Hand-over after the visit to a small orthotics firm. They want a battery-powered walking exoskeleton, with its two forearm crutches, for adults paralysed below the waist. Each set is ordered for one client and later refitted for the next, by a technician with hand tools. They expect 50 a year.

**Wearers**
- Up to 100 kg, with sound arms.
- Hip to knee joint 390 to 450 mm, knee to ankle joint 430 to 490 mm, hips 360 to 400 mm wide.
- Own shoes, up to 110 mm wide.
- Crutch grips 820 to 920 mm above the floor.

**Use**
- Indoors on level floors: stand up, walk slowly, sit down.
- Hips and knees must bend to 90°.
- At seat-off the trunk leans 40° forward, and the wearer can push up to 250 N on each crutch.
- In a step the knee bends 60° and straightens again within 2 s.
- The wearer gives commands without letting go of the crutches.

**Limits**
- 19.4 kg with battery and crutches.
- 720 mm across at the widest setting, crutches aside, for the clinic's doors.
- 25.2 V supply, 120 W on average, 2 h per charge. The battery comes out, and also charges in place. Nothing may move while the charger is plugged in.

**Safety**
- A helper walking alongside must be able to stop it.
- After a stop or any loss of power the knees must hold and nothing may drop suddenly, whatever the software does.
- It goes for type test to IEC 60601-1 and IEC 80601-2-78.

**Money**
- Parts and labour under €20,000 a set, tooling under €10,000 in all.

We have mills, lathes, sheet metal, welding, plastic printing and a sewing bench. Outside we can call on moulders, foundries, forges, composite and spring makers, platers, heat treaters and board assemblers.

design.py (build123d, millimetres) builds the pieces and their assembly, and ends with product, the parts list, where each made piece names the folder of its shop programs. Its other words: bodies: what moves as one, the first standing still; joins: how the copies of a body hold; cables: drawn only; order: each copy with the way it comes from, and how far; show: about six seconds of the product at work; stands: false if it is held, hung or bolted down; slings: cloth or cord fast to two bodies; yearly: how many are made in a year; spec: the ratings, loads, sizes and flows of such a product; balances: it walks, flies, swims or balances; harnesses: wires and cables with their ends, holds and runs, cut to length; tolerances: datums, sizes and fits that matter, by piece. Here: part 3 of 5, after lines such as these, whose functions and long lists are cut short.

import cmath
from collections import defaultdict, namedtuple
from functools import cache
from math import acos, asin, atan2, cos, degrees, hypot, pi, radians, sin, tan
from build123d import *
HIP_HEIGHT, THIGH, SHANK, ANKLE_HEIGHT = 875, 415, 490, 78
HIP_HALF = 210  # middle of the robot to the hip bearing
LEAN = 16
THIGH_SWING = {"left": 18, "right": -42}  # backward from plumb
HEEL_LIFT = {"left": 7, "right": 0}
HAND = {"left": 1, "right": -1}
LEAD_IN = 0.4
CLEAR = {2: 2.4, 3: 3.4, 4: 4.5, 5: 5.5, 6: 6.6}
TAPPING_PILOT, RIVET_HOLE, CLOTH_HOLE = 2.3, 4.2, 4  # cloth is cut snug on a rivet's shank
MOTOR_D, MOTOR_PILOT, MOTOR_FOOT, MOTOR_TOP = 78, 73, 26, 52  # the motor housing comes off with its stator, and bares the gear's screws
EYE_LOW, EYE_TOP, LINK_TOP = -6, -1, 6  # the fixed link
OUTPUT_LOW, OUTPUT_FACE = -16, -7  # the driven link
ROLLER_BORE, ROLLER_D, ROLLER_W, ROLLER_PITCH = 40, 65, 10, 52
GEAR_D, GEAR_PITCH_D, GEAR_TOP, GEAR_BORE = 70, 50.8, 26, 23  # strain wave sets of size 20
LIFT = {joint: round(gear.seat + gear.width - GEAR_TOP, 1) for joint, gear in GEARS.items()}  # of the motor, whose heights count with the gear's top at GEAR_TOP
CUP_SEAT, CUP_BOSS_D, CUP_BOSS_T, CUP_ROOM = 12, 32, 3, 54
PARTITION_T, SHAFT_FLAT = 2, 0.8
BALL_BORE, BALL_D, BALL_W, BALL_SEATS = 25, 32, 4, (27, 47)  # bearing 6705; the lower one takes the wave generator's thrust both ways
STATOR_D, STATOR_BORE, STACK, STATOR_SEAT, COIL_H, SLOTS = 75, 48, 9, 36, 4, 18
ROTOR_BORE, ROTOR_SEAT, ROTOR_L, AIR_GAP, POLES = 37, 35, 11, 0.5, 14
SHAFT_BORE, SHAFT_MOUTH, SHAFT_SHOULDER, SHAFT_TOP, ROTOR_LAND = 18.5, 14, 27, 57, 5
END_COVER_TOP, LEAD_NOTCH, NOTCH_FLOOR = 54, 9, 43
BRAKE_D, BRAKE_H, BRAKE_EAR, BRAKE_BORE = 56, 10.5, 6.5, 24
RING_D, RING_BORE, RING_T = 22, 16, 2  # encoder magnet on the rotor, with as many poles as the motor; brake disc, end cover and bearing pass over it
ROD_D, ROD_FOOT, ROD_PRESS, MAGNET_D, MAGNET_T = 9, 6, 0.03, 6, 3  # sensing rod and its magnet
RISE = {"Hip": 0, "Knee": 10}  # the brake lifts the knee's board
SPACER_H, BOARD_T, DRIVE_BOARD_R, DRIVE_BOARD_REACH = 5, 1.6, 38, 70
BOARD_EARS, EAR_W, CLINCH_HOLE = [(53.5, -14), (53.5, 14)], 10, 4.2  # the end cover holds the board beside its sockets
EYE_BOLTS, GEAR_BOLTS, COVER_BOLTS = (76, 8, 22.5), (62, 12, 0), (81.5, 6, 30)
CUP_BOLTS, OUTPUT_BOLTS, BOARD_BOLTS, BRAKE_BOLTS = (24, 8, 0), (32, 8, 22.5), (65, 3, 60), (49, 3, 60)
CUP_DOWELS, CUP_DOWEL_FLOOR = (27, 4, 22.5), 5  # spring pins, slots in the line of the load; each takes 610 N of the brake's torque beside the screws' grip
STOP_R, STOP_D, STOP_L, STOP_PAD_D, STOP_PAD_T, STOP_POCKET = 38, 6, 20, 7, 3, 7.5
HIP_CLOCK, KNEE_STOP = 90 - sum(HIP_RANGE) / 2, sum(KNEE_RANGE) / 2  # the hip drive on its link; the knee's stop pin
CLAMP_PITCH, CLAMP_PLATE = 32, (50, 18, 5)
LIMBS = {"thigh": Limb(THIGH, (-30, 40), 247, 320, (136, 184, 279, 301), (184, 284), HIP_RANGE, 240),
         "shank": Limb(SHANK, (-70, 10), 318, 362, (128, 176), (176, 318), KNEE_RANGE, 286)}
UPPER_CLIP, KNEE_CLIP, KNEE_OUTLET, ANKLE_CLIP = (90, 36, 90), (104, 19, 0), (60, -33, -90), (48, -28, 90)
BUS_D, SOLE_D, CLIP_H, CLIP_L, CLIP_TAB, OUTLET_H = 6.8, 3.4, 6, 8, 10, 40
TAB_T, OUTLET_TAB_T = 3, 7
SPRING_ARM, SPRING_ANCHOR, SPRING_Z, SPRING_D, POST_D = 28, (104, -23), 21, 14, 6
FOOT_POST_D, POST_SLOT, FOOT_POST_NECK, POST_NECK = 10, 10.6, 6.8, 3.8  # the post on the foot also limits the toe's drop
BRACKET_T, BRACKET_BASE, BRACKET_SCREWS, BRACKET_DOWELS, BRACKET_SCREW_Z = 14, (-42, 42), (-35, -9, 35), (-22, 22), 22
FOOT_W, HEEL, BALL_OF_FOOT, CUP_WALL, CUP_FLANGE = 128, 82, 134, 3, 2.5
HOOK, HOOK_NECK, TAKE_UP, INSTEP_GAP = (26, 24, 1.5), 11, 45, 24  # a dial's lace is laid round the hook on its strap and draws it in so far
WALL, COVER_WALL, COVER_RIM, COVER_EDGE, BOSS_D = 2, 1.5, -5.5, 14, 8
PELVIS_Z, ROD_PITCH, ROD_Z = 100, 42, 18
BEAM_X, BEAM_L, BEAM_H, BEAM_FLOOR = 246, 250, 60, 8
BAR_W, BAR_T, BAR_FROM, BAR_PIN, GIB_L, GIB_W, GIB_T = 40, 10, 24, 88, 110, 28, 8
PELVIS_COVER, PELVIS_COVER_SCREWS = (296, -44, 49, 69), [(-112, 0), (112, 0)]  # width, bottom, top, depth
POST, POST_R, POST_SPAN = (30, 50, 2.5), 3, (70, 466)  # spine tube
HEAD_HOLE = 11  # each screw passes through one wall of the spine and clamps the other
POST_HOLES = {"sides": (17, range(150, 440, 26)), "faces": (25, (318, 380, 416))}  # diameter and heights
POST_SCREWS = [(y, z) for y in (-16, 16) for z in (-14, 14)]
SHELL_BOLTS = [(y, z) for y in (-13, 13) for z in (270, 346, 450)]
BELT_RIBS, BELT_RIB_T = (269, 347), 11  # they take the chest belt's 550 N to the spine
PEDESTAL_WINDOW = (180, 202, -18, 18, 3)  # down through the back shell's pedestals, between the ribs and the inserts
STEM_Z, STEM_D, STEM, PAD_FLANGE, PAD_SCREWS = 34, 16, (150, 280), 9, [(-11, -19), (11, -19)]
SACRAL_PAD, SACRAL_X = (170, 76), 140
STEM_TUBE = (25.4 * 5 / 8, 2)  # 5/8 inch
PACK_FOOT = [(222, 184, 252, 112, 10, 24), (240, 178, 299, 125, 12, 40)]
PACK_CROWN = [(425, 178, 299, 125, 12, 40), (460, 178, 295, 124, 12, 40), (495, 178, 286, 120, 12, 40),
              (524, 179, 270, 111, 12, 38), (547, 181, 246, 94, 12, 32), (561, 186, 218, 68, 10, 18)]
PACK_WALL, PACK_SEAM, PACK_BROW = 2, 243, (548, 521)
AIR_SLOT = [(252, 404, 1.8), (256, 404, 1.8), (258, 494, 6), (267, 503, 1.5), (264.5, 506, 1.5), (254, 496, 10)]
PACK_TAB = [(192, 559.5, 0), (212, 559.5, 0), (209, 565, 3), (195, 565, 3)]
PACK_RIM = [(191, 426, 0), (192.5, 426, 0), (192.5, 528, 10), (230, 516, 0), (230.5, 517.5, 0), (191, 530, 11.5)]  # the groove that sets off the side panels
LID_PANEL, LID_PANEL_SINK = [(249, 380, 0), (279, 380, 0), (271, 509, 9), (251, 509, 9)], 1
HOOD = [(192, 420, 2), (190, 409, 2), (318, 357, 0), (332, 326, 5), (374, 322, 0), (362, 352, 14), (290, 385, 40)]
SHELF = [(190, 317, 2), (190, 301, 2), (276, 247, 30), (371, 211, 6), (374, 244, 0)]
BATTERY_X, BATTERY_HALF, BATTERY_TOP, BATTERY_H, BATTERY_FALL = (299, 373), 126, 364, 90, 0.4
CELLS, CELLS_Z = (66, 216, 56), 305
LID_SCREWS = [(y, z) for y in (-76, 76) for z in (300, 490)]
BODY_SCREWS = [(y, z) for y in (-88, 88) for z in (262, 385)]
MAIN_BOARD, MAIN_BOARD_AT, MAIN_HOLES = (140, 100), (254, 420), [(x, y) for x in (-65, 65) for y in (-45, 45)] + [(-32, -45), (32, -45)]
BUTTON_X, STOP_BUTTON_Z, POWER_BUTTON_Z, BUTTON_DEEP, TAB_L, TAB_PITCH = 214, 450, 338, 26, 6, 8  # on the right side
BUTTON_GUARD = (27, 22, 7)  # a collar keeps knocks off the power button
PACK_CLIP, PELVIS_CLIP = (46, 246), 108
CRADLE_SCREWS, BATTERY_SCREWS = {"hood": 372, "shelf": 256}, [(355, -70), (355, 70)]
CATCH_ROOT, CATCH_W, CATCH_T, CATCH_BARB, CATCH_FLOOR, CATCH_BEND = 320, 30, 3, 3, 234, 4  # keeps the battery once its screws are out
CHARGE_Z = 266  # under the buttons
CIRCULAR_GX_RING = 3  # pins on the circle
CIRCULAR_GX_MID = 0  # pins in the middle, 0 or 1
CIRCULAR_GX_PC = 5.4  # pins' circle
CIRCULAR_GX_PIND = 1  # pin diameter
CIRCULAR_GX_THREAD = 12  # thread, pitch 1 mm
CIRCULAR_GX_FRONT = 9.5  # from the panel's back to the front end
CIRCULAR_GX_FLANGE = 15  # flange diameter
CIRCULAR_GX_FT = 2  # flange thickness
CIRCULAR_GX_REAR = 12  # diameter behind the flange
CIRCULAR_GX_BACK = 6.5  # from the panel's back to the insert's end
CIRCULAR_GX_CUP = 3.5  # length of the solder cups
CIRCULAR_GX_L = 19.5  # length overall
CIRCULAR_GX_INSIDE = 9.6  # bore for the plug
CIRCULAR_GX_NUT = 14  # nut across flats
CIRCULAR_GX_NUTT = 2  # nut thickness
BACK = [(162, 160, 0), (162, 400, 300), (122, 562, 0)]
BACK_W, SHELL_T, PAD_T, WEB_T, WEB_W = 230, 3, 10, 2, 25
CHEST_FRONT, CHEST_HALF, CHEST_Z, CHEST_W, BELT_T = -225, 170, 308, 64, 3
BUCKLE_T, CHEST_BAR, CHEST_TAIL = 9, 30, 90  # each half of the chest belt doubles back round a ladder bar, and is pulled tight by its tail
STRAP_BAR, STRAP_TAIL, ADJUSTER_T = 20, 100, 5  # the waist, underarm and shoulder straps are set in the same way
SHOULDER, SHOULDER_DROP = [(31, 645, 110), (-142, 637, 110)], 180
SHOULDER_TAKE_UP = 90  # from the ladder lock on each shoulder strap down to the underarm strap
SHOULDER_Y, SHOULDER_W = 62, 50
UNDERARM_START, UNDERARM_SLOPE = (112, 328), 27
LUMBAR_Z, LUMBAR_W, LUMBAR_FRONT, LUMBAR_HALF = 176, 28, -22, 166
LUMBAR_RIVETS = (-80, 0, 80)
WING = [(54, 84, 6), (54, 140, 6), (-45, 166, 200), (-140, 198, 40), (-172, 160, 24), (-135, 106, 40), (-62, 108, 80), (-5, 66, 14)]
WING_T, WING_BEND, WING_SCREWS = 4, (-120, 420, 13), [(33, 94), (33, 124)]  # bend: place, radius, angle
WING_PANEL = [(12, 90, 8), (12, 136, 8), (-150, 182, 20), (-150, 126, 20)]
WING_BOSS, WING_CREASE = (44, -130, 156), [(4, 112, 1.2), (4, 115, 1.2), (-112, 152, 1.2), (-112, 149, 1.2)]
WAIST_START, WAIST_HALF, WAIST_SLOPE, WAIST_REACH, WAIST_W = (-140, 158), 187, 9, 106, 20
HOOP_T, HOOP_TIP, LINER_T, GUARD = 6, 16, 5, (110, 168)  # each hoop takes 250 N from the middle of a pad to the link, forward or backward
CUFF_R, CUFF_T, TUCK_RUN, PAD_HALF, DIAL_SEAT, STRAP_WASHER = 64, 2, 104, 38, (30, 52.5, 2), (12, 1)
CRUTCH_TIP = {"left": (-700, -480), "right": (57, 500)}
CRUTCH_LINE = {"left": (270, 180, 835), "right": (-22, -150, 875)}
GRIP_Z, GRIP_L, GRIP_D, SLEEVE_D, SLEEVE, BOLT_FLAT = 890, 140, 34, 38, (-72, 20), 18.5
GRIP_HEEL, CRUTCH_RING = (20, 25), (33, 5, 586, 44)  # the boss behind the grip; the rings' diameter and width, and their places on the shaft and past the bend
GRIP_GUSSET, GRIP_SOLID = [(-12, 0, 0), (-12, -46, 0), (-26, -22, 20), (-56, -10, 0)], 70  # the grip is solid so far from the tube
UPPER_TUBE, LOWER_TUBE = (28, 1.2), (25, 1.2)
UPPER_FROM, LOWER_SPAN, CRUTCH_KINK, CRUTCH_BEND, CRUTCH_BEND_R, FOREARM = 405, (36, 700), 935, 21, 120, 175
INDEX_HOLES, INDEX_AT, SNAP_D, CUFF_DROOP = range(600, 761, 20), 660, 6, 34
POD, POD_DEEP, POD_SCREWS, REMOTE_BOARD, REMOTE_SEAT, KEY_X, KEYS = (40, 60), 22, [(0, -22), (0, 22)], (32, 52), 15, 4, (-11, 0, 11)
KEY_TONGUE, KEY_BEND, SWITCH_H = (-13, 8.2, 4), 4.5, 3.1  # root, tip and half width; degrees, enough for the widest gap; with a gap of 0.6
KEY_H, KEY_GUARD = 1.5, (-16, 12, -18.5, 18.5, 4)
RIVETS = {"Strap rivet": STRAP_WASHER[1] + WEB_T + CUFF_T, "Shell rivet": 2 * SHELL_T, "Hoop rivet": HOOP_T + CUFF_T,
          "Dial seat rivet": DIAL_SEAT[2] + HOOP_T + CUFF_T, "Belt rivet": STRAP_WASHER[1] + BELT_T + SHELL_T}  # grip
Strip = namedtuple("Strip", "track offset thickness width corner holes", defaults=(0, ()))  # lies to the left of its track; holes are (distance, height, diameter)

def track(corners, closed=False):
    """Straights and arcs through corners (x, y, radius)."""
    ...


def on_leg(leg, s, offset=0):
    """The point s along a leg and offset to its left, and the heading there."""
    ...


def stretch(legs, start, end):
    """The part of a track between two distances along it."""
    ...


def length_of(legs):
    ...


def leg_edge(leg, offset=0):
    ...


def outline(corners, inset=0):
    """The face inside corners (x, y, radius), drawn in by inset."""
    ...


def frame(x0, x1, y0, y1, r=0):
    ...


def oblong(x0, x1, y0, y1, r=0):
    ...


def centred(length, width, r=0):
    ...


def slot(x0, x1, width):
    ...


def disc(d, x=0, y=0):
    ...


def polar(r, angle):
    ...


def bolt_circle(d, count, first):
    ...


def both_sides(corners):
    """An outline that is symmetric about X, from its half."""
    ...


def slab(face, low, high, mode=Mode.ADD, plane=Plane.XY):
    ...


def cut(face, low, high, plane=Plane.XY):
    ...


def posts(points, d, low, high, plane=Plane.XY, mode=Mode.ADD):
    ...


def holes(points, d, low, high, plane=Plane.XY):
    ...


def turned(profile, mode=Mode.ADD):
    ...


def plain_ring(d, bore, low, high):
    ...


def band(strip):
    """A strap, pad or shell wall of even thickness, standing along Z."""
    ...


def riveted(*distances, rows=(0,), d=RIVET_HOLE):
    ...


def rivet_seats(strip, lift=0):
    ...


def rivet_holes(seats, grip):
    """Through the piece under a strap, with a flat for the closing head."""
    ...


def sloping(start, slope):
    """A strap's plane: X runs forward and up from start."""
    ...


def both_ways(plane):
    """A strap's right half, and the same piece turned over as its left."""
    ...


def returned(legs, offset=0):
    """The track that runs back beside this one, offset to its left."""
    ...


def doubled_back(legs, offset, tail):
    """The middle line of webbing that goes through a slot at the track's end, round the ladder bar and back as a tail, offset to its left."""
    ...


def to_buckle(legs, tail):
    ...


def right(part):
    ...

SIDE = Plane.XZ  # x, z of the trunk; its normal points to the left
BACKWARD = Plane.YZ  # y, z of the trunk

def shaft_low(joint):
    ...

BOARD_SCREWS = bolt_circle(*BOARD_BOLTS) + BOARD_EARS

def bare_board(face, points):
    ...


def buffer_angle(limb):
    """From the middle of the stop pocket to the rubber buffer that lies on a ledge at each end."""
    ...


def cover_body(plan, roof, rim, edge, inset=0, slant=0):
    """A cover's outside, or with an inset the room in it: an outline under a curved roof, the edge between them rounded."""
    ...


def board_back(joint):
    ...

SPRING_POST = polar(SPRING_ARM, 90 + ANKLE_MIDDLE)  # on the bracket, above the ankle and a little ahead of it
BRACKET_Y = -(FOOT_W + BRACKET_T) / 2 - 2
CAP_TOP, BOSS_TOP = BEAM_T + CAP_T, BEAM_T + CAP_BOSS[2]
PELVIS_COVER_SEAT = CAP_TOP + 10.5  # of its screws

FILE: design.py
def make_pelvis_cover():
    width, low, high, deep = PELVIS_COVER
    plan = frame(-width / 2, width / 2, low, high, 18)
    roof = [(-width / 2 - 20, deep - 8, 0), (0, deep + 6, 1500), (width / 2 + 20, deep - 8, 0)]
    with BuildPart() as cover:
        add(cover_body(plan, roof, 0.5, 15))
        with BuildPart(mode=Mode.SUBTRACT):
            add(cover_body(plan, roof, 0.5, 15, COVER_WALL))
            holes(PELVIS_COVER_SCREWS, 14, CAP_TOP, 2 * deep)
            for hand in (1, -1):  # bosses under the cable clips
                holes([(hand * PELVIS_CLIP, 12 + CLIP_TAB)], BOSS_D, -high, 10 - high, Plane.XZ)
        holes([(hand * PELVIS_CLIP, 12 + CLIP_TAB) for hand in (1, -1)], TAPPING_PILOT, -high, 8 - high, Plane.XZ)
        holes(PELVIS_COVER_SCREWS, 10, PELVIS_COVER_SEAT, 2 * deep)
        holes(PELVIS_COVER_SCREWS, CLEAR[5], CAP_TOP, 2 * deep)
        cut(disc(26), CAP_TOP, 2 * deep)
        cut(centred(2 * width, BAR_W + 2), 0, BEAM_FLOOR + BAR_T + 1)
        cut(oblong(-19, 19, low - 1, 0), 0, BOSS_TOP + PAD_FLANGE + 1)
    return cover.part


def make_pad_bracket():
    y = STEM_Z - PELVIS_Z
    with BuildPart() as bracket:
        slab(outline([(-18, -12, 4), (-18, y - 18, 18), (18, y - 18, 18), (18, -12, 4)]), BOSS_TOP, BOSS_TOP + PAD_FLANGE)
        slab(disc(36, 0, y), -4, BOSS_TOP)
        cut(disc(STEM_D, 0, y), -4, BOSS_TOP + PAD_FLANGE)
        cut(disc(28, 0, y), -4, 9)
        cut(oblong(-9, 9, y + 21, y + 39, 8.5), BOSS_TOP, BOSS_TOP + PAD_FLANGE)
        holes(PAD_SCREWS, CLEAR[5], BOSS_TOP, BOSS_TOP + PAD_FLANGE)
        holes([(0, 16)], 8, -y, 18 - y, Plane.XZ)
    return bracket.part


def make_pad_stem():
    d, wall = STEM_TUBE
    return plain_ring(d, d - 2 * wall, *STEM)


def make_stem_plug():
    d, bung = STEM_TUBE[0], 12.3
    with BuildPart() as plug:
        turned([(8, -10), (bung, -10, LEAD_IN), (bung, 0), (d - 0.2, 0), (d - 0.2, 3, 1), (0, 3), (0, 0), (8, 0)])
    return plug.part


def make_sacral_plate():
    """Z runs backward."""
    with BuildPart() as plate:
        slab(centred(*SACRAL_PAD, 28), SACRAL_X, SACRAL_X + 4.5)
        fillet(plate.edges().group_by(Axis.Z)[-1], 3)
        turned([(0, SACRAL_X + 4), (56, SACRAL_X + 4), (26, STEM[0] + 8), (24, STEM[0] + 24), (STEM_D + 0.1, STEM[0] + 24), (STEM_D + 0.1, STEM[0]), (0, STEM[0])])
    return plate.part


def make_sacral_pad():
    with BuildPart() as pad:
        slab(centred(*SACRAL_PAD, 28), 0, PAD_T)
    return pad.part

def make_spine_post():
    deep, wide, wall = POST
    section = frame(BEAM_X - deep, BEAM_X, -wide / 2, wide / 2, POST_R)
    feet = [(y, PELVIS_Z + z) for y, z in POST_SCREWS]
    with BuildPart() as post:
        slab(outline(section), *POST_SPAN)
        cut(outline(section, wall), *POST_SPAN)
        holes([(BEAM_X - deep / 2, z) for z in POST_HOLES["sides"][1]], POST_HOLES["sides"][0], -wide, wide, SIDE)
        holes([(0, z) for z in POST_HOLES["faces"][1]], POST_HOLES["faces"][0], BEAM_X - deep, BEAM_X, BACKWARD)
        holes(feet, CLEAR[6], BEAM_X - deep, BEAM_X, BACKWARD)
        holes(feet, HEAD_HOLE, BEAM_X - deep, BEAM_X - deep / 2, BACKWARD)
        holes(SHELL_BOLTS, CLEAR[5], BEAM_X - deep, BEAM_X, BACKWARD)
        holes(SHELL_BOLTS, HEAD_HOLE, BEAM_X - deep / 2, BEAM_X, BACKWARD)
    return post.part


# ================================================================ Backpack

PACK_FRONT, PACK_BACK, PACK_HALF = PACK_CROWN[0][1:4]


def pack_section(row, inset, lift=0):
    z, front, back, half, front_r, back_r = row
    return Pos(0, 0, z + lift) * outline(both_sides([(front, half, front_r), (back, half, back_r)]), inset)


@cache
def pack_body(inset=0):
    with BuildPart() as pack:
        loft([pack_section(PACK_FOOT[0], inset, inset), pack_section(PACK_FOOT[1], inset, inset)])
        extrude(pack_section(PACK_FOOT[1], inset, inset), amount=PACK_CROWN[0][0] - PACK_FOOT[1][0] - inset, dir=(0, 0, 1))
        loft([pack_section(row, inset, -inset * (k / (len(PACK_CROWN) - 1)) ** 2) for k, row in enumerate(PACK_CROWN)])
    return pack.part


def pack_front():
    """The black body is what lies ahead of the seam and under the brow."""
    return outline([(170, 200, 0), (PACK_SEAM, 200, 0), (PACK_SEAM, PACK_BROW[1], 22), (170, PACK_BROW[0], 0)])


def post_opening():
    cut(oblong(BEAM_X - POST[0] - 0.5, BEAM_X + 0.5, -POST[1] / 2 - 0.5, POST[1] / 2 + 0.5), 200, PACK_FOOT[1][0])


def main_board_screws():
    return [(x, MAIN_BOARD_AT[1] + y) for x, y in MAIN_HOLES]


def make_backpack_body():
    floor, clip_seat = PACK_FRONT + 1, PACK_SEAM - 2 * CLIP_H
    clip_screws = [(hand * (PACK_CLIP[0] + CLIP_TAB), PACK_CLIP[1]) for hand in (1, -1)]
    with BuildPart() as body:
        add(pack_body())
        add(pack_body(PACK_WALL), mode=Mode.SUBTRACT)
        slab(pack_front(), -200, 200, Mode.INTERSECT, SIDE)
        post_opening()
        for hand in (1, -1):
            with BuildPart(mode=Mode.SUBTRACT):
                slab(outline(PACK_RIM), hand * 90, hand * 200, plane=SIDE)
                add(pack_body(LID_PANEL_SINK / 2), mode=Mode.SUBTRACT)
        for points, top in ((LID_SCREWS, PACK_SEAM), (main_board_screws(), MAIN_BOARD_AT[0])):
            posts(points, 9, floor, top, BACKWARD)
            holes(points, TAPPING_PILOT, top - 12, top, BACKWARD)
        for hand in (1, -1):  # seats of the cable clips, and the looms' ways out
            y = hand * PACK_CLIP[0]
            slab(oblong(y - hand * 5, y + hand * 15, PACK_CLIP[1] - 4, PACK_CLIP[1] + 4, 2), floor, clip_seat, plane=BACKWARD)
            cut(oblong(clip_seat - 1, PACK_SEAM + 10, y - 7, y + 7, 5), 200, PACK_FOOT[1][0] - 5)
        holes(clip_screws, TAPPING_PILOT, clip_seat - 9, clip_seat, BACKWARD)
        for z in {z for _, z in SHELL_BOLTS}:
            cut(oblong(-23, 23, z - 10, z + 10, 6), PACK_FRONT - 1, PACK_FRONT + 5, BACKWARD)
        holes(BODY_SCREWS, CLEAR[3], PACK_FRONT, PACK_FRONT + 5, BACKWARD)
        posts([(BUTTON_X, STOP_BUTTON_Z)], 26, -PACK_HALF, PACK_WALL - PACK_HALF, SIDE)
        holes([(BUTTON_X, STOP_BUTTON_Z)], 22, PACK_WALL - PACK_HALF, 6 - PACK_HALF, SIDE)
        posts([(BUTTON_X, POWER_BUTTON_Z)], BUTTON_GUARD[0], -PACK_HALF - BUTTON_GUARD[2], 1 - PACK_HALF, SIDE)
        holes([(BUTTON_X, POWER_BUTTON_Z)], BUTTON_GUARD[1], -PACK_HALF - BUTTON_GUARD[2], -PACK_HALF, SIDE)
        holes([(BUTTON_X, STOP_BUTTON_Z), (BUTTON_X, POWER_BUTTON_Z)], 16.2, -PACK_HALF, 5 - PACK_HALF, SIDE)
        holes([(BUTTON_X, CHARGE_Z)], CIRCULAR_GX_THREAD + 0.2, -PACK_HALF, 5 - PACK_HALF, SIDE)
    return body.part


def make_backpack_lid():
    with BuildPart() as lid:
        add(pack_body())
        with BuildPart(mode=Mode.SUBTRACT):
            add(pack_body(PACK_WALL))
            holes(LID_SCREWS, 11, PACK_SEAM, PACK_BACK, BACKWARD)
            with BuildPart(mode=Mode.SUBTRACT):  # the wall keeps its thickness behind the panels
                slab(outline(LID_PANEL, -PACK_WALL), -200, 200, plane=SIDE)
                add(pack_body(PACK_WALL + LID_PANEL_SINK), mode=Mode.SUBTRACT)
        cut(pack_front(), -200, 200, SIDE)
        slab(outline(PACK_TAB), -15, 15, plane=SIDE)
        post_opening()
        holes(LID_SCREWS, 7, PACK_SEAM + 4, PACK_BACK, BACKWARD)
        holes(LID_SCREWS, CLEAR[3], PACK_SEAM, PACK_BACK, BACKWARD)
        holes([(y, z) for y in (-45, 45) for z in CRADLE_SCREWS.values()], CLEAR[3], PACK_BACK - 5, PACK_BACK, BACKWARD)
        cut(oblong(-16, 16, CELLS_Z - 12, CELLS_Z + 12, 5), PACK_BACK - 5, PACK_BACK, BACKWARD)  # the battery's plug
        for hand in (1, -1):  # an air slot in a sunk panel
            with BuildPart(mode=Mode.SUBTRACT):
                slab(outline(LID_PANEL), hand * 90, hand * 200, plane=SIDE)
                add(pack_body(LID_PANEL_SINK), mode=Mode.SUBTRACT)
            cut(outline(AIR_SLOT), hand * 95, hand * 200, SIDE)
    return lid.part


def battery_line(x, down=0):
    """Height of the battery's sloping top."""
    return BATTERY_TOP - BATTERY_FALL * (x - BATTERY_X[0]) - down


def battery_block(inset, front, back=BATTERY_X[1]):
    side = [(x, battery_line(x, down), 0) for x, down in ((150, 0), (150, BATTERY_H), (back + 20, BATTERY_H), (back + 20, 0))]
    with BuildPart() as block:
        slab(outline(both_sides([(front - inset, BATTERY_HALF, 0), (back, BATTERY_HALF, 10)]), inset), 200, 450)
        slab(outline(side, inset), -200, 200, Mode.INTERSECT, SIDE)
    return block.part


def cradle(side, hollow, z):
    """Hood and shelf hold the battery between them, and run forward as fins along the backpack's sides."""
    screws, half = [(-45, z), (45, z)], BATTERY_HALF + 5
    plan = both_sides([(150, half - 3, 0), (BATTERY_X[1] + 3, half, 5)])
    with BuildPart() as part:
        slab(outline(side), -half, half, plane=SIDE)
        slab(outline(plan), 200, 450, Mode.INTERSECT)
        with BuildPart(mode=Mode.SUBTRACT):
            slab(outline(hollow), -half, half, plane=SIDE)
            slab(outline(plan, SHELL_T), 200, 450, Mode.INTERSECT)
        posts(screws, BOSS_D + 2, PACK_BACK, PACK_BACK + 10, BACKWARD)
        for y, _ in screws:  # ribs
            with BuildPart():
                slab(outline(side, 1), y - 1, y + 1, plane=SIDE)
        cut(outline(both_sides([(100, PACK_HALF + 0.3, 0), (PACK_BACK, PACK_HALF + 0.3, PACK_CROWN[0][5])])), 200, 450)
        add(battery_block(-0.3, PACK_BACK, BATTERY_X[1] + 30), mode=Mode.SUBTRACT)
        holes(screws, TAPPING_PILOT, PACK_BACK, PACK_BACK + 8.5, BACKWARD)
    return part.part


def make_battery_hood():
    return cradle(HOOD, [(250, 397, 0), (290, 382.8, 0), (360.5, 350.5, 12), (380.5, 300, 0), (250, 300, 0)], CRADLE_SCREWS["hood"])


BATTERY_FOOT = battery_line(BATTERY_SCREWS[0][0], BATTERY_H) + 3  # the level faces at which the battery is screwed down


def under_battery(x, down):
    return x, battery_line(x, BATTERY_H + down), 0


def make_battery_shelf():
    back, low = BATTERY_X[1] + 0.5, 0.5 + CATCH_T
    catch = [(CATCH_ROOT - 7, 33.5), (CATCH_ROOT - 7, 0.5), (back, 0.5), (back, -CATCH_BARB), (back + 1.5, -CATCH_BARB), (back + 9, 1.5),
             (back + 9, low), (CATCH_ROOT, low), (CATCH_ROOT, 33.5)]
    with BuildPart() as shelf:
        add(cradle(SHELF, [(250, 267, 0), (277, 250, 0), (369, 215, 4), (379, 330, 0), (250, 330, 0)], CRADLE_SCREWS["shelf"]))
        with BuildPart():
            posts(BATTERY_SCREWS, 13, 200, 300)
            slab(outline(SHELF, 0.5), -200, 200, Mode.INTERSECT, SIDE)
        holes(BATTERY_SCREWS, 8.5, 200, BATTERY_FOOT - 10)
        holes(BATTERY_SCREWS, CLEAR[4], 200, 300)
        cut(oblong(back - 12, back + 9, CATCH_FLOOR - 2, 300), -CATCH_W / 2 - 1, CATCH_W / 2 + 1, SIDE)
        slab(outline([under_battery(*corner) for corner in catch]), -CATCH_W / 2, CATCH_W / 2, plane=SIDE)
    return shelf.part


def make_battery_case():
    with BuildPart() as case:
        add(battery_block(0, PACK_BACK + WALL))
        with BuildPart(mode=Mode.SUBTRACT):
            add(battery_block(WALL, PACK_BACK))
            holes(BATTERY_SCREWS, 12, 200, BATTERY_FOOT + 10)
        holes(BATTERY_SCREWS, 7, 200, BATTERY_FOOT)
        holes(BATTERY_SCREWS, 5, 200, BATTERY_FOOT + 8)
    return case.part


def make_battery_lid():
    with BuildPart() as lid:
        add(battery_block(0, PACK_BACK))
        cut(oblong(PACK_BACK + WALL, 400, -200, 200), 200, 450)
        cut(oblong(-11, 11, CELLS_Z - 7, CELLS_Z + 7, 2), PACK_BACK, PACK_BACK + WALL, BACKWARD)
    return lid.part


def make_battery_pack():
    with BuildPart() as pack:
        slab(centred(CELLS[1], CELLS[2], 10), 0, CELLS[0], plane=BACKWARD)
    return pack.part


def make_main_board():
    return bare_board(centred(*MAIN_BOARD, 4), MAIN_HOLES)


def solder_tabs():
    for x in (-TAB_PITCH / 2, TAB_PITCH / 2):
        slab(Pos(x, 0) * centred(0.5, 2.8), -BUTTON_DEEP - TAB_L, -BUTTON_DEEP)


def make_stop_button():
    with BuildPart() as button:
        turned([(0, -BUTTON_DEEP), (14.5, -BUTTON_DEEP), (14.5, -10), (16, -10), (16, 0), (20, 0), (20, 5, 1), (13.2, 5), (13.2, -1), (0, -1)])
        solder_tabs()
    return button.part


def make_stop_button_head():
    with BuildPart() as head:
        turned([(0, 3), (13, 3), (13, 13), (30, 13, 1), (30, 27), (0, 27)])
        fillet(head.edges().sort_by(Axis.Z)[-1], 7)
    return head.part


def make_power_button():
    with BuildPart() as button:
        turned([(0, -BUTTON_DEEP), (14, -BUTTON_DEEP), (14, -15), (16, -15), (16, 0), (18, 0), (18, 2, 0.8), (12, 2), (12, 2.3), (0, 2.3)])
        solder_tabs()
    return button.part


def make_button_nut():
    return plain_ring(20, 16, -4, 0)


def make_circular_gx_shell():
    with BuildPart() as shell:
        with BuildSketch(Plane.XY.offset(-CIRCULAR_GX_BACK)):
            Circle(CIRCULAR_GX_REAR / 2)
        extrude(amount=CIRCULAR_GX_BACK)
        with BuildSketch(Plane.XY.offset(-CIRCULAR_GX_FT)):
            Circle(CIRCULAR_GX_FLANGE / 2)
        extrude(amount=CIRCULAR_GX_FT)
        with BuildSketch():
            Circle(CIRCULAR_GX_THREAD / 2)
        extrude(amount=CIRCULAR_GX_FRONT)
        chamfer(shell.faces().sort_by(Axis.Z)[-1].edges(), 0.4)
        Cylinder(CIRCULAR_GX_INSIDE / 2, 3 * CIRCULAR_GX_L, mode=Mode.SUBTRACT)
        with Locations((0, CIRCULAR_GX_INSIDE / 2, 0)):  # the slot for the plug's key
            Box(2.2, 1.2, CIRCULAR_GX_FRONT + 1, align=(Align.CENTER, Align.CENTER, Align.MIN), mode=Mode.SUBTRACT)
    return shell.part


def make_circular_gx_insert():
    with BuildPart() as insert:
        with Locations((0, 0, -CIRCULAR_GX_BACK)):
            Cylinder(CIRCULAR_GX_INSIDE / 2 - 0.03, CIRCULAR_GX_BACK + 1, align=(Align.CENTER, Align.CENTER, Align.MIN))
        with PolarLocations(CIRCULAR_GX_PC / 2, CIRCULAR_GX_RING, start_angle=90 + 180 / CIRCULAR_GX_RING):
            Cylinder(CIRCULAR_GX_PIND / 2 + 0.03, 3 * CIRCULAR_GX_L, mode=Mode.SUBTRACT)
        if CIRCULAR_GX_MID:
            Cylinder(CIRCULAR_GX_PIND / 2 + 0.03, 3 * CIRCULAR_GX_L, mode=Mode.SUBTRACT)
    return insert.part


def make_circular_gx_pins():
    with BuildPart() as pins:
        with BuildSketch(Plane.XY.offset(-CIRCULAR_GX_BACK - CIRCULAR_GX_CUP)) as ends:
            with PolarLocations(CIRCULAR_GX_PC / 2, CIRCULAR_GX_RING, start_angle=90 + 180 / CIRCULAR_GX_RING):
                Circle(CIRCULAR_GX_PIND / 2)
            if CIRCULAR_GX_MID:
                Circle(CIRCULAR_GX_PIND / 2)
        extrude(amount=CIRCULAR_GX_L - 2)
        chamfer(pins.faces().group_by(Axis.Z)[-1].edges(), 0.2 * CIRCULAR_GX_PIND)
        with BuildSketch(Plane.XY.offset(-CIRCULAR_GX_BACK - CIRCULAR_GX_CUP)):  # hollow ends for the solder
            with PolarLocations(CIRCULAR_GX_PC / 2, CIRCULAR_GX_RING, start_angle=90 + 180 / CIRCULAR_GX_RING):
                Circle(0.32 * CIRCULAR_GX_PIND)
            if CIRCULAR_GX_MID:
                Circle(0.32 * CIRCULAR_GX_PIND)
        extrude(amount=CIRCULAR_GX_CUP - 0.5, mode=Mode.SUBTRACT)
    return pins.part


def make_circular_gx_nut():
    with BuildPart() as nut:
        with BuildSketch(Plane.XY.offset(2)):
            RegularPolygon(CIRCULAR_GX_NUT / 2, 6, major_radius=False)
            Circle(CIRCULAR_GX_THREAD / 2 + 0.04, mode=Mode.SUBTRACT)
        extrude(amount=CIRCULAR_GX_NUTT)
    return nut.part


# ================================================================ Harness

BACK_SHELL = Strip(stretch(track(BACK), 0, 382), -SHELL_T, SHELL_T, BACK_W, 24)
BACK_PAD = Strip(stretch(track(BACK), 2, 400), 0, PAD_T, BACK_W - 4, 24)
SHELL_BACK = BACK[0][0] + SHELL_T


def shoulder_track():
    """From the rear of the back shell over the shoulder and down the chest."""
    top = BACK_SHELL.track[-1]
    a, b = (on_leg(top, top.length + s, -SHELL_T)[0] for s in (-50, 44))
    *over, (x, z, r) = SHOULDER
    dx, dz = polar(SHOULDER_DROP, -90 - UNDERARM_SLOPE)
    return track([(a.real, a.imag, 0), (b.real, b.imag, 40), *over, (x, z, r), (x + dx, z + dz, 0)])


def underarm_track():
    """From the chest belt under both arms and across the ends of the shoulder straps."""
    x, z, _ = SHOULDER[-1]
    reach = (UNDERARM_START[0] - x) * cos(radians(UNDERARM_SLOPE)) + (z - UNDERARM_START[1]) * sin(radians(UNDERARM_SLOPE)) + BELT_T
    half = CHEST_HALF + BELT_T + WEB_T / 2
    return track(both_sides([(8, -half, 0), (reach + 1.5 * WEB_T, -half, 80)]))


def shoulder_web_track():
    """From under the underarm strap up the shoulder strap to its ladder lock."""
    legs, (x, z, _), (dx, dz) = shoulder_track(), SHOULDER[-1], polar(1, 90 - UNDERARM_SLOPE)
    crossing = SHOULDER_DROP - (x - UNDERARM_START[0]) * dx - (z - UNDERARM_START[1]) * dz
    return stretch(returned(legs, -BELT_T - WEB_T / 2), crossing - WEB_W / 2, crossing + SHOULDER_TAKE_UP)


def webbing(legs, width=WEB_W, punched=()):
    return Strip(legs, -WEB_T / 2, WEB_T, width, 0, punched)


def chest_track():
    """From the back shell to the buckle, through its slot and back over the ladder bar."""
    turn, out, r = CHEST_BAR - BELT_T / 2, CHEST_FRONT - 2 * BELT_T - BUCKLE_T, 2 * BELT_T
    legs = track([(SHELL_BACK, 60, 0), (SHELL_BACK, CHEST_HALF, 45), (CHEST_FRONT, CHEST_HALF, 120), (CHEST_FRONT, turn, r), (out, turn, r),
                  (out, CHEST_HALF - 4, 124), (0, CHEST_HALF - 4, 0)])
    return stretch(legs, 0, length_of(legs[:-2]) + CHEST_TAIL)


SHOULDER_STRAP = Strip(shoulder_track(), -BELT_T, BELT_T, SHOULDER_W, 12, riveted(14, 36, d=CLOTH_HOLE))
SHOULDER_PAD = Strip(stretch(SHOULDER_STRAP.track, 122, length_of(SHOULDER_STRAP.track) - 4), 0, LINER_T, SHOULDER_W - 2, 10)
SHOULDER_PLACES = [Pos(0, hand * SHOULDER_Y) * SIDE.location for hand in (-1, 1)]
SHOULDER_WEB = webbing(doubled_back(shoulder_web_track(), ADJUSTER_T + WEB_T, 0.8 * STRAP_TAIL))
UNDERARM_STRAP = webbing(doubled_back(returned(to_buckle(underarm_track(), 0.4 * STRAP_TAIL)), ADJUSTER_T + WEB_T, STRAP_TAIL))
CHEST_BELT = Strip(chest_track(), -BELT_T, BELT_T, CHEST_W, 0, riveted(14, 42, rows=(-16, 16), d=CLOTH_HOLE))
CHEST_PLACES = [Location((0, 0, CHEST_Z), (turn, 0, 0)) for turn in (0, 180)]
LUMBAR_TRACK = track(both_sides([(LUMBAR_FRONT, -LUMBAR_HALF, 0), (SHELL_BACK, -LUMBAR_HALF, 50)]))
LUMBAR_BRACE = Strip(LUMBAR_TRACK, -SHELL_T, SHELL_T, LUMBAR_W, 12, riveted(*(length_of(LUMBAR_TRACK) / 2 + y for y in LUMBAR_RIVETS)))


def make_back_shell():
    front = BEAM_X - POST[0]
    with BuildPart() as shell:
        with BuildPart():
            for z in {z for _, z in SHELL_BOLTS}:  # pedestals on the spine post
                slab(oblong(-22, 22, z - 9, z + 9, 6), 100, front, plane=BACKWARD)
            posts(BODY_SCREWS, 10, 100, PACK_FRONT, BACKWARD)
            for y in (-20, 20):  # ribs
                slab(oblong(y - 1.5, y + 1.5, 200, 520), 100, PACK_FRONT - 1, plane=BACKWARD)
            for z in BELT_RIBS:
                slab(Pos(0, z) * centred(BACK_W - 8, BELT_RIB_T), 100, PACK_FRONT - 1, plane=BACKWARD)
            add(SIDE * band(BACK_SHELL._replace(offset=-1, thickness=80, corner=0)), mode=Mode.SUBTRACT)
        add(SIDE * band(BACK_SHELL))
        cut(oblong(*PEDESTAL_WINDOW), *POST_SPAN)
        holes(SHELL_BOLTS, 6, front - 12, front, BACKWARD)
        holes(BODY_SCREWS, TAPPING_PILOT, PACK_FRONT - 9, PACK_FRONT, BACKWARD)
        for hand in (1, -1):
            for z0, z1 in ((205, 262), (354, 490)):  # windows
                cut(oblong(hand * 30, hand * 80, z0, z1, 16), 100, 170, BACKWARD)
        for z0, z1 in ((205, 254), (286, 330), (362, 434), (466, 510)):  # and between the pedestals
            cut(oblong(-13, 13, z0, z1, 10), 100, 170, BACKWARD)
        rivet_holes([Pos(0, 0, LUMBAR_Z) * seat for seat in rivet_seats(LUMBAR_BRACE)], RIVETS["Shell rivet"])
        rivet_holes([place * seat for place in CHEST_PLACES for seat in rivet_seats(CHEST_BELT)], BELT_T + SHELL_T)
        rivet_holes([place * seat for place in SHOULDER_PLACES for seat in rivet_seats(SHOULDER_STRAP)], BELT_T + SHELL_T)
    return shell.part


def make_back_pad():
    return band(BACK_PAD)


def make_shoulder_strap():
    return band(SHOULDER_STRAP)


def make_shoulder_web():
    return band(SHOULDER_WEB)


def make_shoulder_pad():
    return band(SHOULDER_PAD)


def make_underarm_strap():
    return band(UNDERARM_STRAP)


def make_chest_belt():
    return band(CHEST_BELT)


def make_lumbar_brace():
    return band(LUMBAR_BRACE)


def buckle(strap, bar, gap):
    length, width = 2 * bar + gap + 9, strap + 8
    with BuildPart() as clasp:
        slab(centred(length, width, 5), 0, BUCKLE_T)
        fillet(clasp.edges().group_by(Axis.Z)[-1], 2.5)
        holes([(0, -width / 2 - 3), (0, width / 2 + 3)], 16, 0, BUCKLE_T)
        cut(centred(2 * bar - gap - 5, width - 12) + centred(14, width), 1.5, BUCKLE_T - 1.5)  # room for the prongs
        for x in (-bar, bar):
            cut(Pos(x, 0) * centred(gap, strap + 0.4, 0.5), 0, BUCKLE_T)
    return clasp.part


def make_chest_buckle():
    return buckle(CHEST_W, CHEST_BAR, BELT_T + 2)


def make_strap_buckle():
    return buckle(WEB_W, STRAP_BAR, WEB_T + 2)


def make_waist_buckle():
    return buckle(WAIST_W, STRAP_BAR, WEB_T + 2)


def make_ladder_lock():
    """Sewn on by its flange; the webbing comes from +X under the bar, up through the slot and back."""
    with BuildPart() as lock:
        slab(oblong(-7, 12, -WEB_W / 2 - 4, WEB_W / 2 + 4, 3), WEB_T, WEB_T + ADJUSTER_T)
        fillet(lock.edges().group_by(Axis.Z)[-1], 1.5)
        slab(oblong(-20, -3, -WEB_W / 2, WEB_W / 2, 2), 0, WEB_T + 0.5)
        cut(centred(WEB_T + 2, WEB_W + 0.4, 0.5), 0, WEB_T + ADJUSTER_T)
    return lock.part


def wing_track():
    """Seen from above: backward, and inward from the hip bearing."""
    x, r, angle = WING_BEND
    return track([(60, -EYE_LOW, 0), (x, -EYE_LOW, r), (x - 80, 80 * tan(radians(angle)) - EYE_LOW, 0)])


def make_left_waist_wing():
    with BuildPart() as wing:
        add(Rot(-90, 0, 0) * band(Strip(wing_track(), -WING_T, WING_T, 500)))
        slab(outline(WING), -60, 10, Mode.INTERSECT)
        with BuildPart():  # the raised panel that stiffens it
            add(Rot(-90, 0, 0) * band(Strip(wing_track(), -1, 4, 500)))
            slab(outline(WING_PANEL), -60, 10, Mode.INTERSECT)
        with BuildPart():  # the round boss at its front, and the crease that runs back from it
            add(Rot(-90, 0, 0) * band(Strip(wing_track(), -0.5, 4.5, 500)))
            slab((disc(*WING_BOSS) + outline(WING_CREASE)).face(), -60, 10, Mode.INTERSECT)
        seat = WAIST_HALF - HIP_HALF  # of the strap
        slab(Location(WAIST_START, -WAIST_SLOPE) * slot(0, 14, 24), seat, seat + 10.5)
        rivet_holes(at([(p.position.X, p.position.Z) for p in WAIST_RIVETS[:2]], seat - WEB_T - STRAP_WASHER[1], True), RIVETS["Belt rivet"])
        holes(WING_SCREWS, CLEAR[5], -20, 0)
    return wing.part


def make_right_waist_wing():
    return right(make_left_waist_wing())


WAIST_TRACK = track(both_sides([(-26, WEB_T / 2 - WAIST_HALF, 0), (WAIST_REACH, WEB_T / 2 - WAIST_HALF, 88)]))
WAIST_STRAP = webbing(to_buckle(WAIST_TRACK, STRAP_TAIL), WAIST_W, riveted(12, 26, d=CLOTH_HOLE))
WAIST_RIVETS = [place * seat for place in both_ways(sloping(WAIST_START, WAIST_SLOPE)) for seat in rivet_seats(WAIST_STRAP)]


def make_waist_strap():
    return band(WAIST_STRAP)


# ================================================================ Crutches

FOREARM_TOP = Location((0, 0, CRUTCH_KINK), (0, CRUTCH_BEND, 0)) * Pos(0, 0, FOREARM)
POD_PLANE = Plane((-GRIP_L, 0, 4), x_dir=(0, -1, 0), z_dir=(-1, 0, 0))
GRIP_BOLTS, CUFF_BOLT = (-40, -22), -40  # below the grip's middle, and below the tube's top
CRUTCH_BOLTS = [*(Pos(0, 0, GRIP_Z + z) for z in GRIP_BOLTS), FOREARM_TOP * Pos(0, 0, CUFF_BOLT)]


def make_crutch_upper_tube():
    d, wall = UPPER_TUBE
    top = FOREARM_TOP.position
    path = Wire([SIDE * leg_edge(leg) for leg in track([(0, UPPER_FROM, 0), (0, CRUTCH_KINK, CRUTCH_BEND_R), (top.X, top.Z, 0)])])
    with BuildPart() as tube:
        with BuildSketch(Plane.XY.offset(UPPER_FROM)):
            Circle(d / 2)
            Circle(d / 2 - wall, mode=Mode.SUBTRACT)
        sweep(path=path)
        holes([(0, z) for z in INDEX_HOLES], SNAP_D + 0.5, -d, d, SIDE)
        holes([(p.position.X, p.position.Z) for p in CRUTCH_BOLTS], CLEAR[5], -d, d, SIDE)
    return tube.part


def make_crutch_lower_tube():
    d, wall = LOWER_TUBE
    with BuildPart() as tube:
        add(plain_ring(d, d - 2 * wall, *LOWER_SPAN))
        holes([(0, INDEX_AT)], SNAP_D + 0.3, -d, d, SIDE)
    return tube.part


def make_snap_button():
    r = LOWER_TUBE[0] / 2 - LOWER_TUBE[1] - 0.8
    with BuildPart() as clip:
        add(BACKWARD * band(Strip(track([(-r, 6, 0), (-r, -40, 9), (r, -40, 9), (r, 6, 0)]), 0, 0.5, 8)))
        for hand in (1, -1):
            posts([(0, 0)], SNAP_D, hand * r, hand * (UPPER_TUBE[0] / 2 + 1.2), SIDE)
    return clip.part


def make_crutch_collar():
    upper, lower = UPPER_TUBE[0] + 0.2, LOWER_TUBE[0] + 0.3
    with BuildPart() as collar:
        turned([(lower, -16), (lower + 5, -16, 1), (upper + 6, -4), (upper + 6, 20, 1.5), (upper, 20), (upper, 0), (lower, 0)])
    return collar.part


def make_crutch_ring():
    return plain_ring(CRUTCH_RING[0], UPPER_TUBE[0] + 0.2, 0, CRUTCH_RING[1])


def make_crutch_tip():
    d, seat = LOWER_TUBE[0] - 0.7, LOWER_SPAN[0]  # stretched over the tube
    with BuildPart() as tip:
        turned([(0, 0), (50, 0, 3), (50, 13, 2), (34, 20), (34, 26), (48, 30), (46, 68, 5), (d, 68), (d, seat), (0, seat)])
    return tip.part


def cross_bolt(z):
    """A hole through a sleeve, with a flat for the head and one for the nut."""
    holes([(0, z)], CLEAR[5], -SLEEVE_D, SLEEVE_D, SIDE)
    for hand in (1, -1):
        holes([(0, z)], 12, hand * BOLT_FLAT, hand * SLEEVE_D, SIDE)


def make_crutch_grip():
    (low, top), bore = SLEEVE, UPPER_TUBE[0] + 0.3
    with BuildPart() as grip:
        posts([(0, 0)], GRIP_HEEL[0], 0, GRIP_HEEL[1], BACKWARD)
        fillet(grip.edges().sort_by(Axis.X)[-1], 4)
        turned([(0, low), (SLEEVE_D - 7, low), (SLEEVE_D, low + 24), (SLEEVE_D, top, 2), (0, top)])
        for x, swell in ((0, -2), (35, -4), (70, 2), (105, 1), (GRIP_L + 1, -4)):
            with BuildSketch(BACKWARD.offset(-x)):
                Ellipse((GRIP_D + swell) / 2 - 1, (GRIP_D + swell) / 2)
        loft()
        slab(outline(GRIP_GUSSET), -6, 6, plane=SIDE)
        with BuildPart():
            slab(centred(*POD, 12), 0, POD_DEEP, plane=POD_PLANE)
            fillet(edges().group_by(Axis.X)[-1], 3)
        cut(centred(POD[0] - 2 * WALL, POD[1] - 2 * WALL, 10), 5, POD_DEEP, POD_PLANE)
        cut(disc(24), -GRIP_L - 6, -GRIP_SOLID, BACKWARD)
        posts(POD_SCREWS, 7, 4, REMOTE_SEAT, POD_PLANE)
        holes(POD_SCREWS, TAPPING_PILOT, 5, REMOTE_SEAT, POD_PLANE)
        cut(disc(bore), low, top)
        for z in GRIP_BOLTS:
            cross_bolt(z)
    return grip.part


def grip_cap(seat):
    with BuildPart() as cap:
        slab(centred(*POD, 12), POD_DEEP, POD_DEEP + WALL)
        fillet(cap.edges().group_by(Axis.Z)[-1], 1.5)
        posts(POD_SCREWS, 8.5, seat, POD_DEEP)
        holes(POD_SCREWS, 6, REMOTE_SEAT + 5, POD_DEEP + WALL)
        holes(POD_SCREWS, CLEAR[3], seat, POD_DEEP)
    return cap.part


def make_grip_cap():
    return grip_cap(REMOTE_SEAT)


def make_remote_key_cap():
    """Three keys are cut free as tongues; a stud under each meets its switch, and a rim keeps knocks off them."""
    top, (root, tip, half) = POD_DEEP + WALL, KEY_TONGUE
    with BuildPart() as cap:
        add(grip_cap(REMOTE_SEAT + BOARD_T))
        for y in KEYS:
            cut(oblong(root, tip + 0.8, y - half - 0.8, y + half + 0.8) - oblong(root - 1, tip, y - half, y + half), POD_DEEP, top)
        posts([(KEY_X, y) for y in KEYS], 7, top, top + KEY_H)
        slab(oblong(*KEY_GUARD) - outline(frame(*KEY_GUARD), 1.6), top, top + KEY_H + 1)
        posts([(KEY_X, y) for y in KEYS], 3, REMOTE_SEAT + BOARD_T + SWITCH_H, POD_DEEP)
    return cap.part


def make_remote_board():
    return bare_board(centred(*REMOTE_BOARD, 8), POD_SCREWS)


def make_forearm_cuff():
    """Z runs along the tube from its top; the ring is open at the front."""
    centre, d = -66, 100
    with BuildPart() as cuff:
        turned([(0, -85), (SLEEVE_D - 7, -85), (SLEEVE_D, -60), (SLEEVE_D, 6, 4), (0, 6)])
        with BuildPart():
            slab(disc(d, centre, 0), -85, 6)
            cut(disc(d - 7, centre, 0), -85, 6)
            cut(oblong(centre - d, centre, -10, 10), -85, 6)
            slab(outline([(0, 4, 0), (centre - 51, 4 - CUFF_DROOP, 8), (centre - 51, -34 - CUFF_DROOP, 8), (0, -46, 0)]), -d, d, Mode.INTERSECT, SIDE)
        cut(disc(UPPER_TUBE[0] + 0.3), -85, 0)
        cross_bolt(CUFF_BOLT)
    return cuff.part


def make_crutch_nut():
    with BuildPart() as nut:
        with BuildSketch():
            RegularPolygon(4, 6, major_radius=False)
        extrude(amount=4.7)
        turned([(0, 0), (8, 0), (9.4, 0.5), (9.4, 4.2), (8, 4.7), (0, 4.7)], Mode.INTERSECT)
        turned([(0, 4.7), (7.5, 4.7), (7.5, 6.2, 0.55), (0, 6.2)])
        cut(disc(5), 0, 7)
    return nut.part


# ================================================================ Where each copy goes, in the order of assembly

PLACES, BODIES, JOINS, LACES, ORDER, TAG = defaultdict(list), defaultdict(list, trunk=[]), [], [], [], {}
UP, DOWN, AFT, FORE = (0, 0, 1), (0, 0, -1), (1, 0, 0), (-1, 0, 0)
TRUNK = Location((0, 0, HIP_HEIGHT), (0, -LEAN, 0))
BEAM = TRUNK * Plane((BEAM_X, 0, PELVIS_Z), x_dir=(0, 1, 0), z_dir=AFT).location
PACK = TRUNK * BACKWARD.location


def point(place, *p):
    return [round(v, 3) for v in (place * Pos(*p)).position]


def direction(place, *d):
    return [round(v, 6) for v in (place * Pos(*d)).position - place.position]


def at(points, z, flipped=False):
    return [Location((x, y, z), (180 * flipped, 0, 0)) for x, y in points]

def shank_swing(side):
    lift = radians(HEEL_LIFT[side])
    ankle = ANKLE_HEIGHT * cos(lift) + BALL_OF_FOOT * sin(lift)
    return degrees(acos((HIP_HEIGHT - THIGH * cos(radians(THIGH_SWING[side])) - ankle) / SHANK))


@cache
def frames(side):
    hand = HAND[side]
    plumb = Plane((0, -hand * HIP_HALF, HIP_HEIGHT), x_dir=DOWN, z_dir=(0, -hand, 0)).location
    step = OUTPUT_FACE - EYE_LOW  # each lower link lies on the floor of the upper one
    f = {"hip": plumb * Rot(0, 0, hand * (90 + LEAN)), "thigh": plumb * Rot(0, 0, hand * THIGH_SWING[side])}
    f["hip drive"] = f["hip"] * Rot(0, 0, hand * HIP_CLOCK)
    f["knee drive"] = f["thigh"] * Location((THIGH, 0, step), (0, 0, 180))
    f["shank"] = f["knee drive"] * Rot(0, 0, 180 + hand * (shank_swing(side) - THIGH_SWING[side]))
    f["ankle"] = f["shank"] * Location((SHANK, 0, step), (0, 0, 180))
    pivot = Location((f["ankle"] * Pos(0, 0, OUTPUT_FACE - BRACKET_T / 2)).position, (0, -HEEL_LIFT[side], 0))
    f["bracket"], f["foot"] = pivot * SIDE.location, pivot * Pos(0, -hand * BRACKET_Y, -ANKLE_HEIGHT)
    line = Vector(CRUTCH_LINE[side]).normalized()
    f["crutch"] = Plane((*CRUTCH_TIP[side], 22 * hypot(line.X, line.Y)), x_dir=(line.Z, 0, -line.X), z_dir=line).location
    return f


def spring_ends(side):
    """Its hooks bear on the far sides of the necks of the post on the foot and the anchor on the shank."""
    f = frames(side)
    anchor = (f["ankle"] * Pos(SPRING_ANCHOR[0], HAND[side] * SPRING_ANCHOR[1], SPRING_Z)).position
    post = (f["bracket"] * Pos(*SPRING_POST)).position
    post = Vector(post.X, anchor.Y, post.Z)
    line = (anchor - post).normalized()
    return post - line * FOOT_POST_NECK / 2, anchor + line * POST_NECK / 2


def clip_place(clip, hand, z):
    x, y, way = clip
    return Location((x, hand * y, z), (0, 0, way if hand > 0 else 180 - way))


class Bench:
    """Puts copies on one body, in one frame, as steps of one group."""

    def __init__(self, steps, body, place):
        self.steps, self.body, self.place = steps, body, place

    def put(self, piece, where=Location(), way=UP, travel=120, join=None, along_with=False, tag=None):
        names = []
        for place in where if isinstance(where, list) else [where]:
            PLACES[piece].append(self.place * place)
            names.append(f"{piece}-{len(PLACES[piece])}")
        BODIES[self.body] += names
        JOINS.extend([name, other, join[0]] for name in names for other in (join or ())[1:])
        if along_with:
            self.steps[-1]["put"] += names
        elif isinstance(way, str):
            self.steps.append({"put": list(names), "in_place": way})
        else:
            self.steps.append({"put": list(names), "from": direction(self.place, *way), "travel": travel})
        TAG[self.body, tag or piece] = names if isinstance(where, list) else names[0]
        return TAG[self.body, tag or piece]

    def put_group(self, name, steps, way=UP, travel=120):
        self.steps += [{"group": name, "steps": steps}, {"put": ["@" + name], "from": direction(self.place, *way), "travel": travel}]

    def rivet(self, piece, seats):
        for seat in seats:
            self.put(piece, seat, direction(seat, *UP), 20)

    def rivet_webbing(self, piece, seats):
        """Each head bears on the cloth through a washer."""
        self.rivet("Strap washer", seats)
        self.rivet(piece, [seat * Pos(0, 0, STRAP_WASHER[1]) for seat in seats])

    def clip(self, piece, place, tag, screw="Drive screw", tab=TAB_T):
        way = direction(place, *UP)
        self.put(piece, place, way, 15, tag=tag)
        self.put(screw, place * Pos(0, CLIP_TAB, tab), way, 15)

    def lace(self, strap, dial, middle, hook):
        """The hook on a strap, and the loop from the dial round it; X runs toward the hook in all three places."""
        self.put("Lace hook", hook, direction(hook, *UP), 20, join=("sew", strap))
        neck, z = HOOK_NECK / 2 + 0.6, HOOK[2] + 1.2
        strand = [(dial, 8, 9, 2), (middle, 0, 8, 0), (hook, 0, neck, z)]
        loop = [(p, (x, y, h), AFT) for p, x, y, h in strand] + [(hook, (neck, 0, z), (0, -1, 0))] + [(p, (x, -y, h), FORE) for p, x, y, h in strand[::-1]]
        LACES.append({"d": 1, "finish": BLACK, "through": [[self.body, point(self.place * p, *spot), direction(self.place * p, *way)] for p, spot, way in loop]})


def place_drive(steps, side, joint, fixed_body, driven_body, link, stop_angle):
    """One joint drive, and the link whose eye closes it."""
    name, place, top, spun, wound = f"{side} {joint.lower()}", frames(side)[f"{joint.lower()} drive"], SHAFT_TOP + RISE[joint], [], []
    lifted, knee = place * Pos(0, 0, LIFT[joint]), joint == "Knee"
    fixed, output = Bench(steps, fixed_body, place), Bench(steps, driven_body, frames(side)[driven_body.split()[1]])
    rotor, motor = Bench(spun, f"{name} rotor", lifted), Bench(spun, fixed_body, lifted)
    housing = fixed.put("Knee drive housing" if knee else "Drive housing")
    fixed.put("Outer ring shim", Pos(0, 0, ROLLER_W), DOWN)
    fixed.put("Roller bearing outer ring", way=DOWN)
    output.put("Roller bearing inner ring", along_with=True)
    output.put("Inner ring shim", way=DOWN)
    hub = output.put("Output hub", way=DOWN)
    output.put("Bearing retainer", Pos(0, 0, ROLLER_W))
    cup = output.put(f"{joint} flexspline")
    output.put("Cup dowel", [Pos(x, y, CUP_DOWEL_FLOOR + 0.5) * Rot(Z=degrees(atan2(y, x))) for x, y in bolt_circle(*CUP_DOWELS)], join=("press", hub, cup))
    output.put("Cup screw, thread lock", at(bolt_circle(*CUP_BOLTS), CUP_SEAT + CUP_BOSS_T))
    rod = output.put(f"{joint} sensing rod", join=("press", hub))
    output.put("Output encoder magnet", Pos(0, 0, top + LIFT[joint] - MAGNET_T), join=("glue", rod))
    fixed.put(f"{joint} circular spline")
    shaft = rotor.put(f"{joint} rotor shaft")
    rotor.put("Rod seal", Pos(0, 0, shaft_low(joint)), DOWN, join=("press", shaft))
    rotor.put("Motor rotor", Pos(0, 0, ROTOR_SEAT), join=("glue", shaft))
    motor.steps = located = []
    partition = motor.put("Partition")
    for seat, group in zip(BALL_SEATS, (located, spun)):
        rotor.steps = motor.steps = group
        rotor.put("Rotor bearing inner ring", Pos(0, 0, seat), join=("press", shaft))
        motor.put("Rotor bearing outer ring", Pos(0, 0, seat), along_with=True)
    Bench(located, fixed_body, lifted).put("Spiral retaining ring", Pos(0, 0, BALL_SEATS[0] + BALL_W), join=("snap", partition))
    rotor.put_group(f"{name} partition", located, DOWN)
    rotor.put("Rotor spacer", way=DOWN)
    rotor.put(f"{joint} wave generator", way=DOWN, join=("press", shaft))
    fixed.put_group(f"{name} rotor", spun)
    fixed.put("Knee gear screw, thread lock" if knee else "Gear screw, thread lock", at(bolt_circle(*GEAR_BOLTS), GEAR_TOP + LIFT[joint] + PARTITION_T))
    motor.steps = wound
    shell = motor.put("Motor housing")
    motor.put("Motor stator", Pos(0, 0, STATOR_SEAT), join=("glue", shell))
    motor.put("Motor windings", [Pos(0, 0, STATOR_SEAT + STACK), *at([(0, 0)], STATOR_SEAT, True)], along_with=True)
    rotor.steps = motor.steps = steps
    fixed.put_group(f"{name} stator", wound)
    motor.put("Wave washer", Pos(0, 0, BALL_SEATS[1] + BALL_W))
    cover = Bench([], fixed_body, lifted)
    cover.put("Clinch nut", at(BOARD_EARS, MOTOR_TOP, True), DOWN, 20, join=("press", cover.put("End cover")))
    fixed.put_group(f"{name} end cover", cover.steps)
    motor.put("Motor screw", at(bolt_circle(*COVER_BOLTS), END_COVER_TOP))
    if knee:
        motor.put("Brake body", Pos(0, 0, END_COVER_TOP))
        rotor.put("Brake disc", Pos(0, 0, END_COVER_TOP), along_with=True)
        motor.put("Drive screw", at(bolt_circle(*BRAKE_BOLTS), END_COVER_TOP + BRAKE_EAR))
    rotor.put("Rotor encoder ring", Pos(0, 0, top - RING_T), join=("glue", shaft))
    fixed.put(*link, way=DOWN, tag="link")
    fixed.put("Eye screw, thread lock", at(bolt_circle(*EYE_BOLTS), EYE_LOW, True), DOWN)
    fixed.put("Stop pin", Pos(*polar(STOP_R, stop_angle), LINK_TOP - STOP_L), DOWN, join=("press", housing))
    fixed.put("Output seal", Pos(0, 0, EYE_LOW), DOWN, join=("press", TAG[fixed_body, "link"]))
    return fixed


def place_drive_board(fixed, joint):
    """Parts side down, so that its sensors face the magnets."""
    back = board_back(joint)
    fixed.put(f"{joint} board spacer", at(BOARD_SCREWS, END_COVER_TOP + LIFT[joint]))
    fixed.put("Drive board", at([(0, 0)], back, True)[0])
    fixed.put(f"{joint} board screw", at(BOARD_SCREWS, back))


def place_upper_link(steps, side, name, clip):
    limb, aside = LIMBS[name], []
    bench = Bench(aside, f"{side} {name}", frames(side)[name])
    link = bench.put(f"Upper {name} link", tag="link")
    pads = [polar(STOP_R, 180 + HAND[side] * end * buffer_angle(limb)) for end in (1, -1)]
    bench.put("Stop buffer", at(pads, OUTPUT_FACE - STOP_PAD_T), join=("glue", link))
    bench.clip(clip, clip_place(UPPER_CLIP, HAND[side], OUTPUT_FACE), "clip")
    bench.steps = steps
    bench.put_group(f"{side} upper {name}", aside, DOWN)
    bench.put("Output screw, thread lock", at(bolt_circle(*OUTPUT_BOLTS), OUTPUT_LOW + 5, True), DOWN)
    return bench


def place_slide_clamp(bench, limb):
    top = OUTPUT_FACE + LINK_TOP - EYE_LOW
    bench.put("Clamp plate", Pos(limb.clamp + CLAMP_PITCH / 2, 0, top))
    bench.put("Clamp screw", at([(limb.clamp, 0), (limb.clamp + CLAMP_PITCH, 0)], top + CLAMP_PLATE[2]))
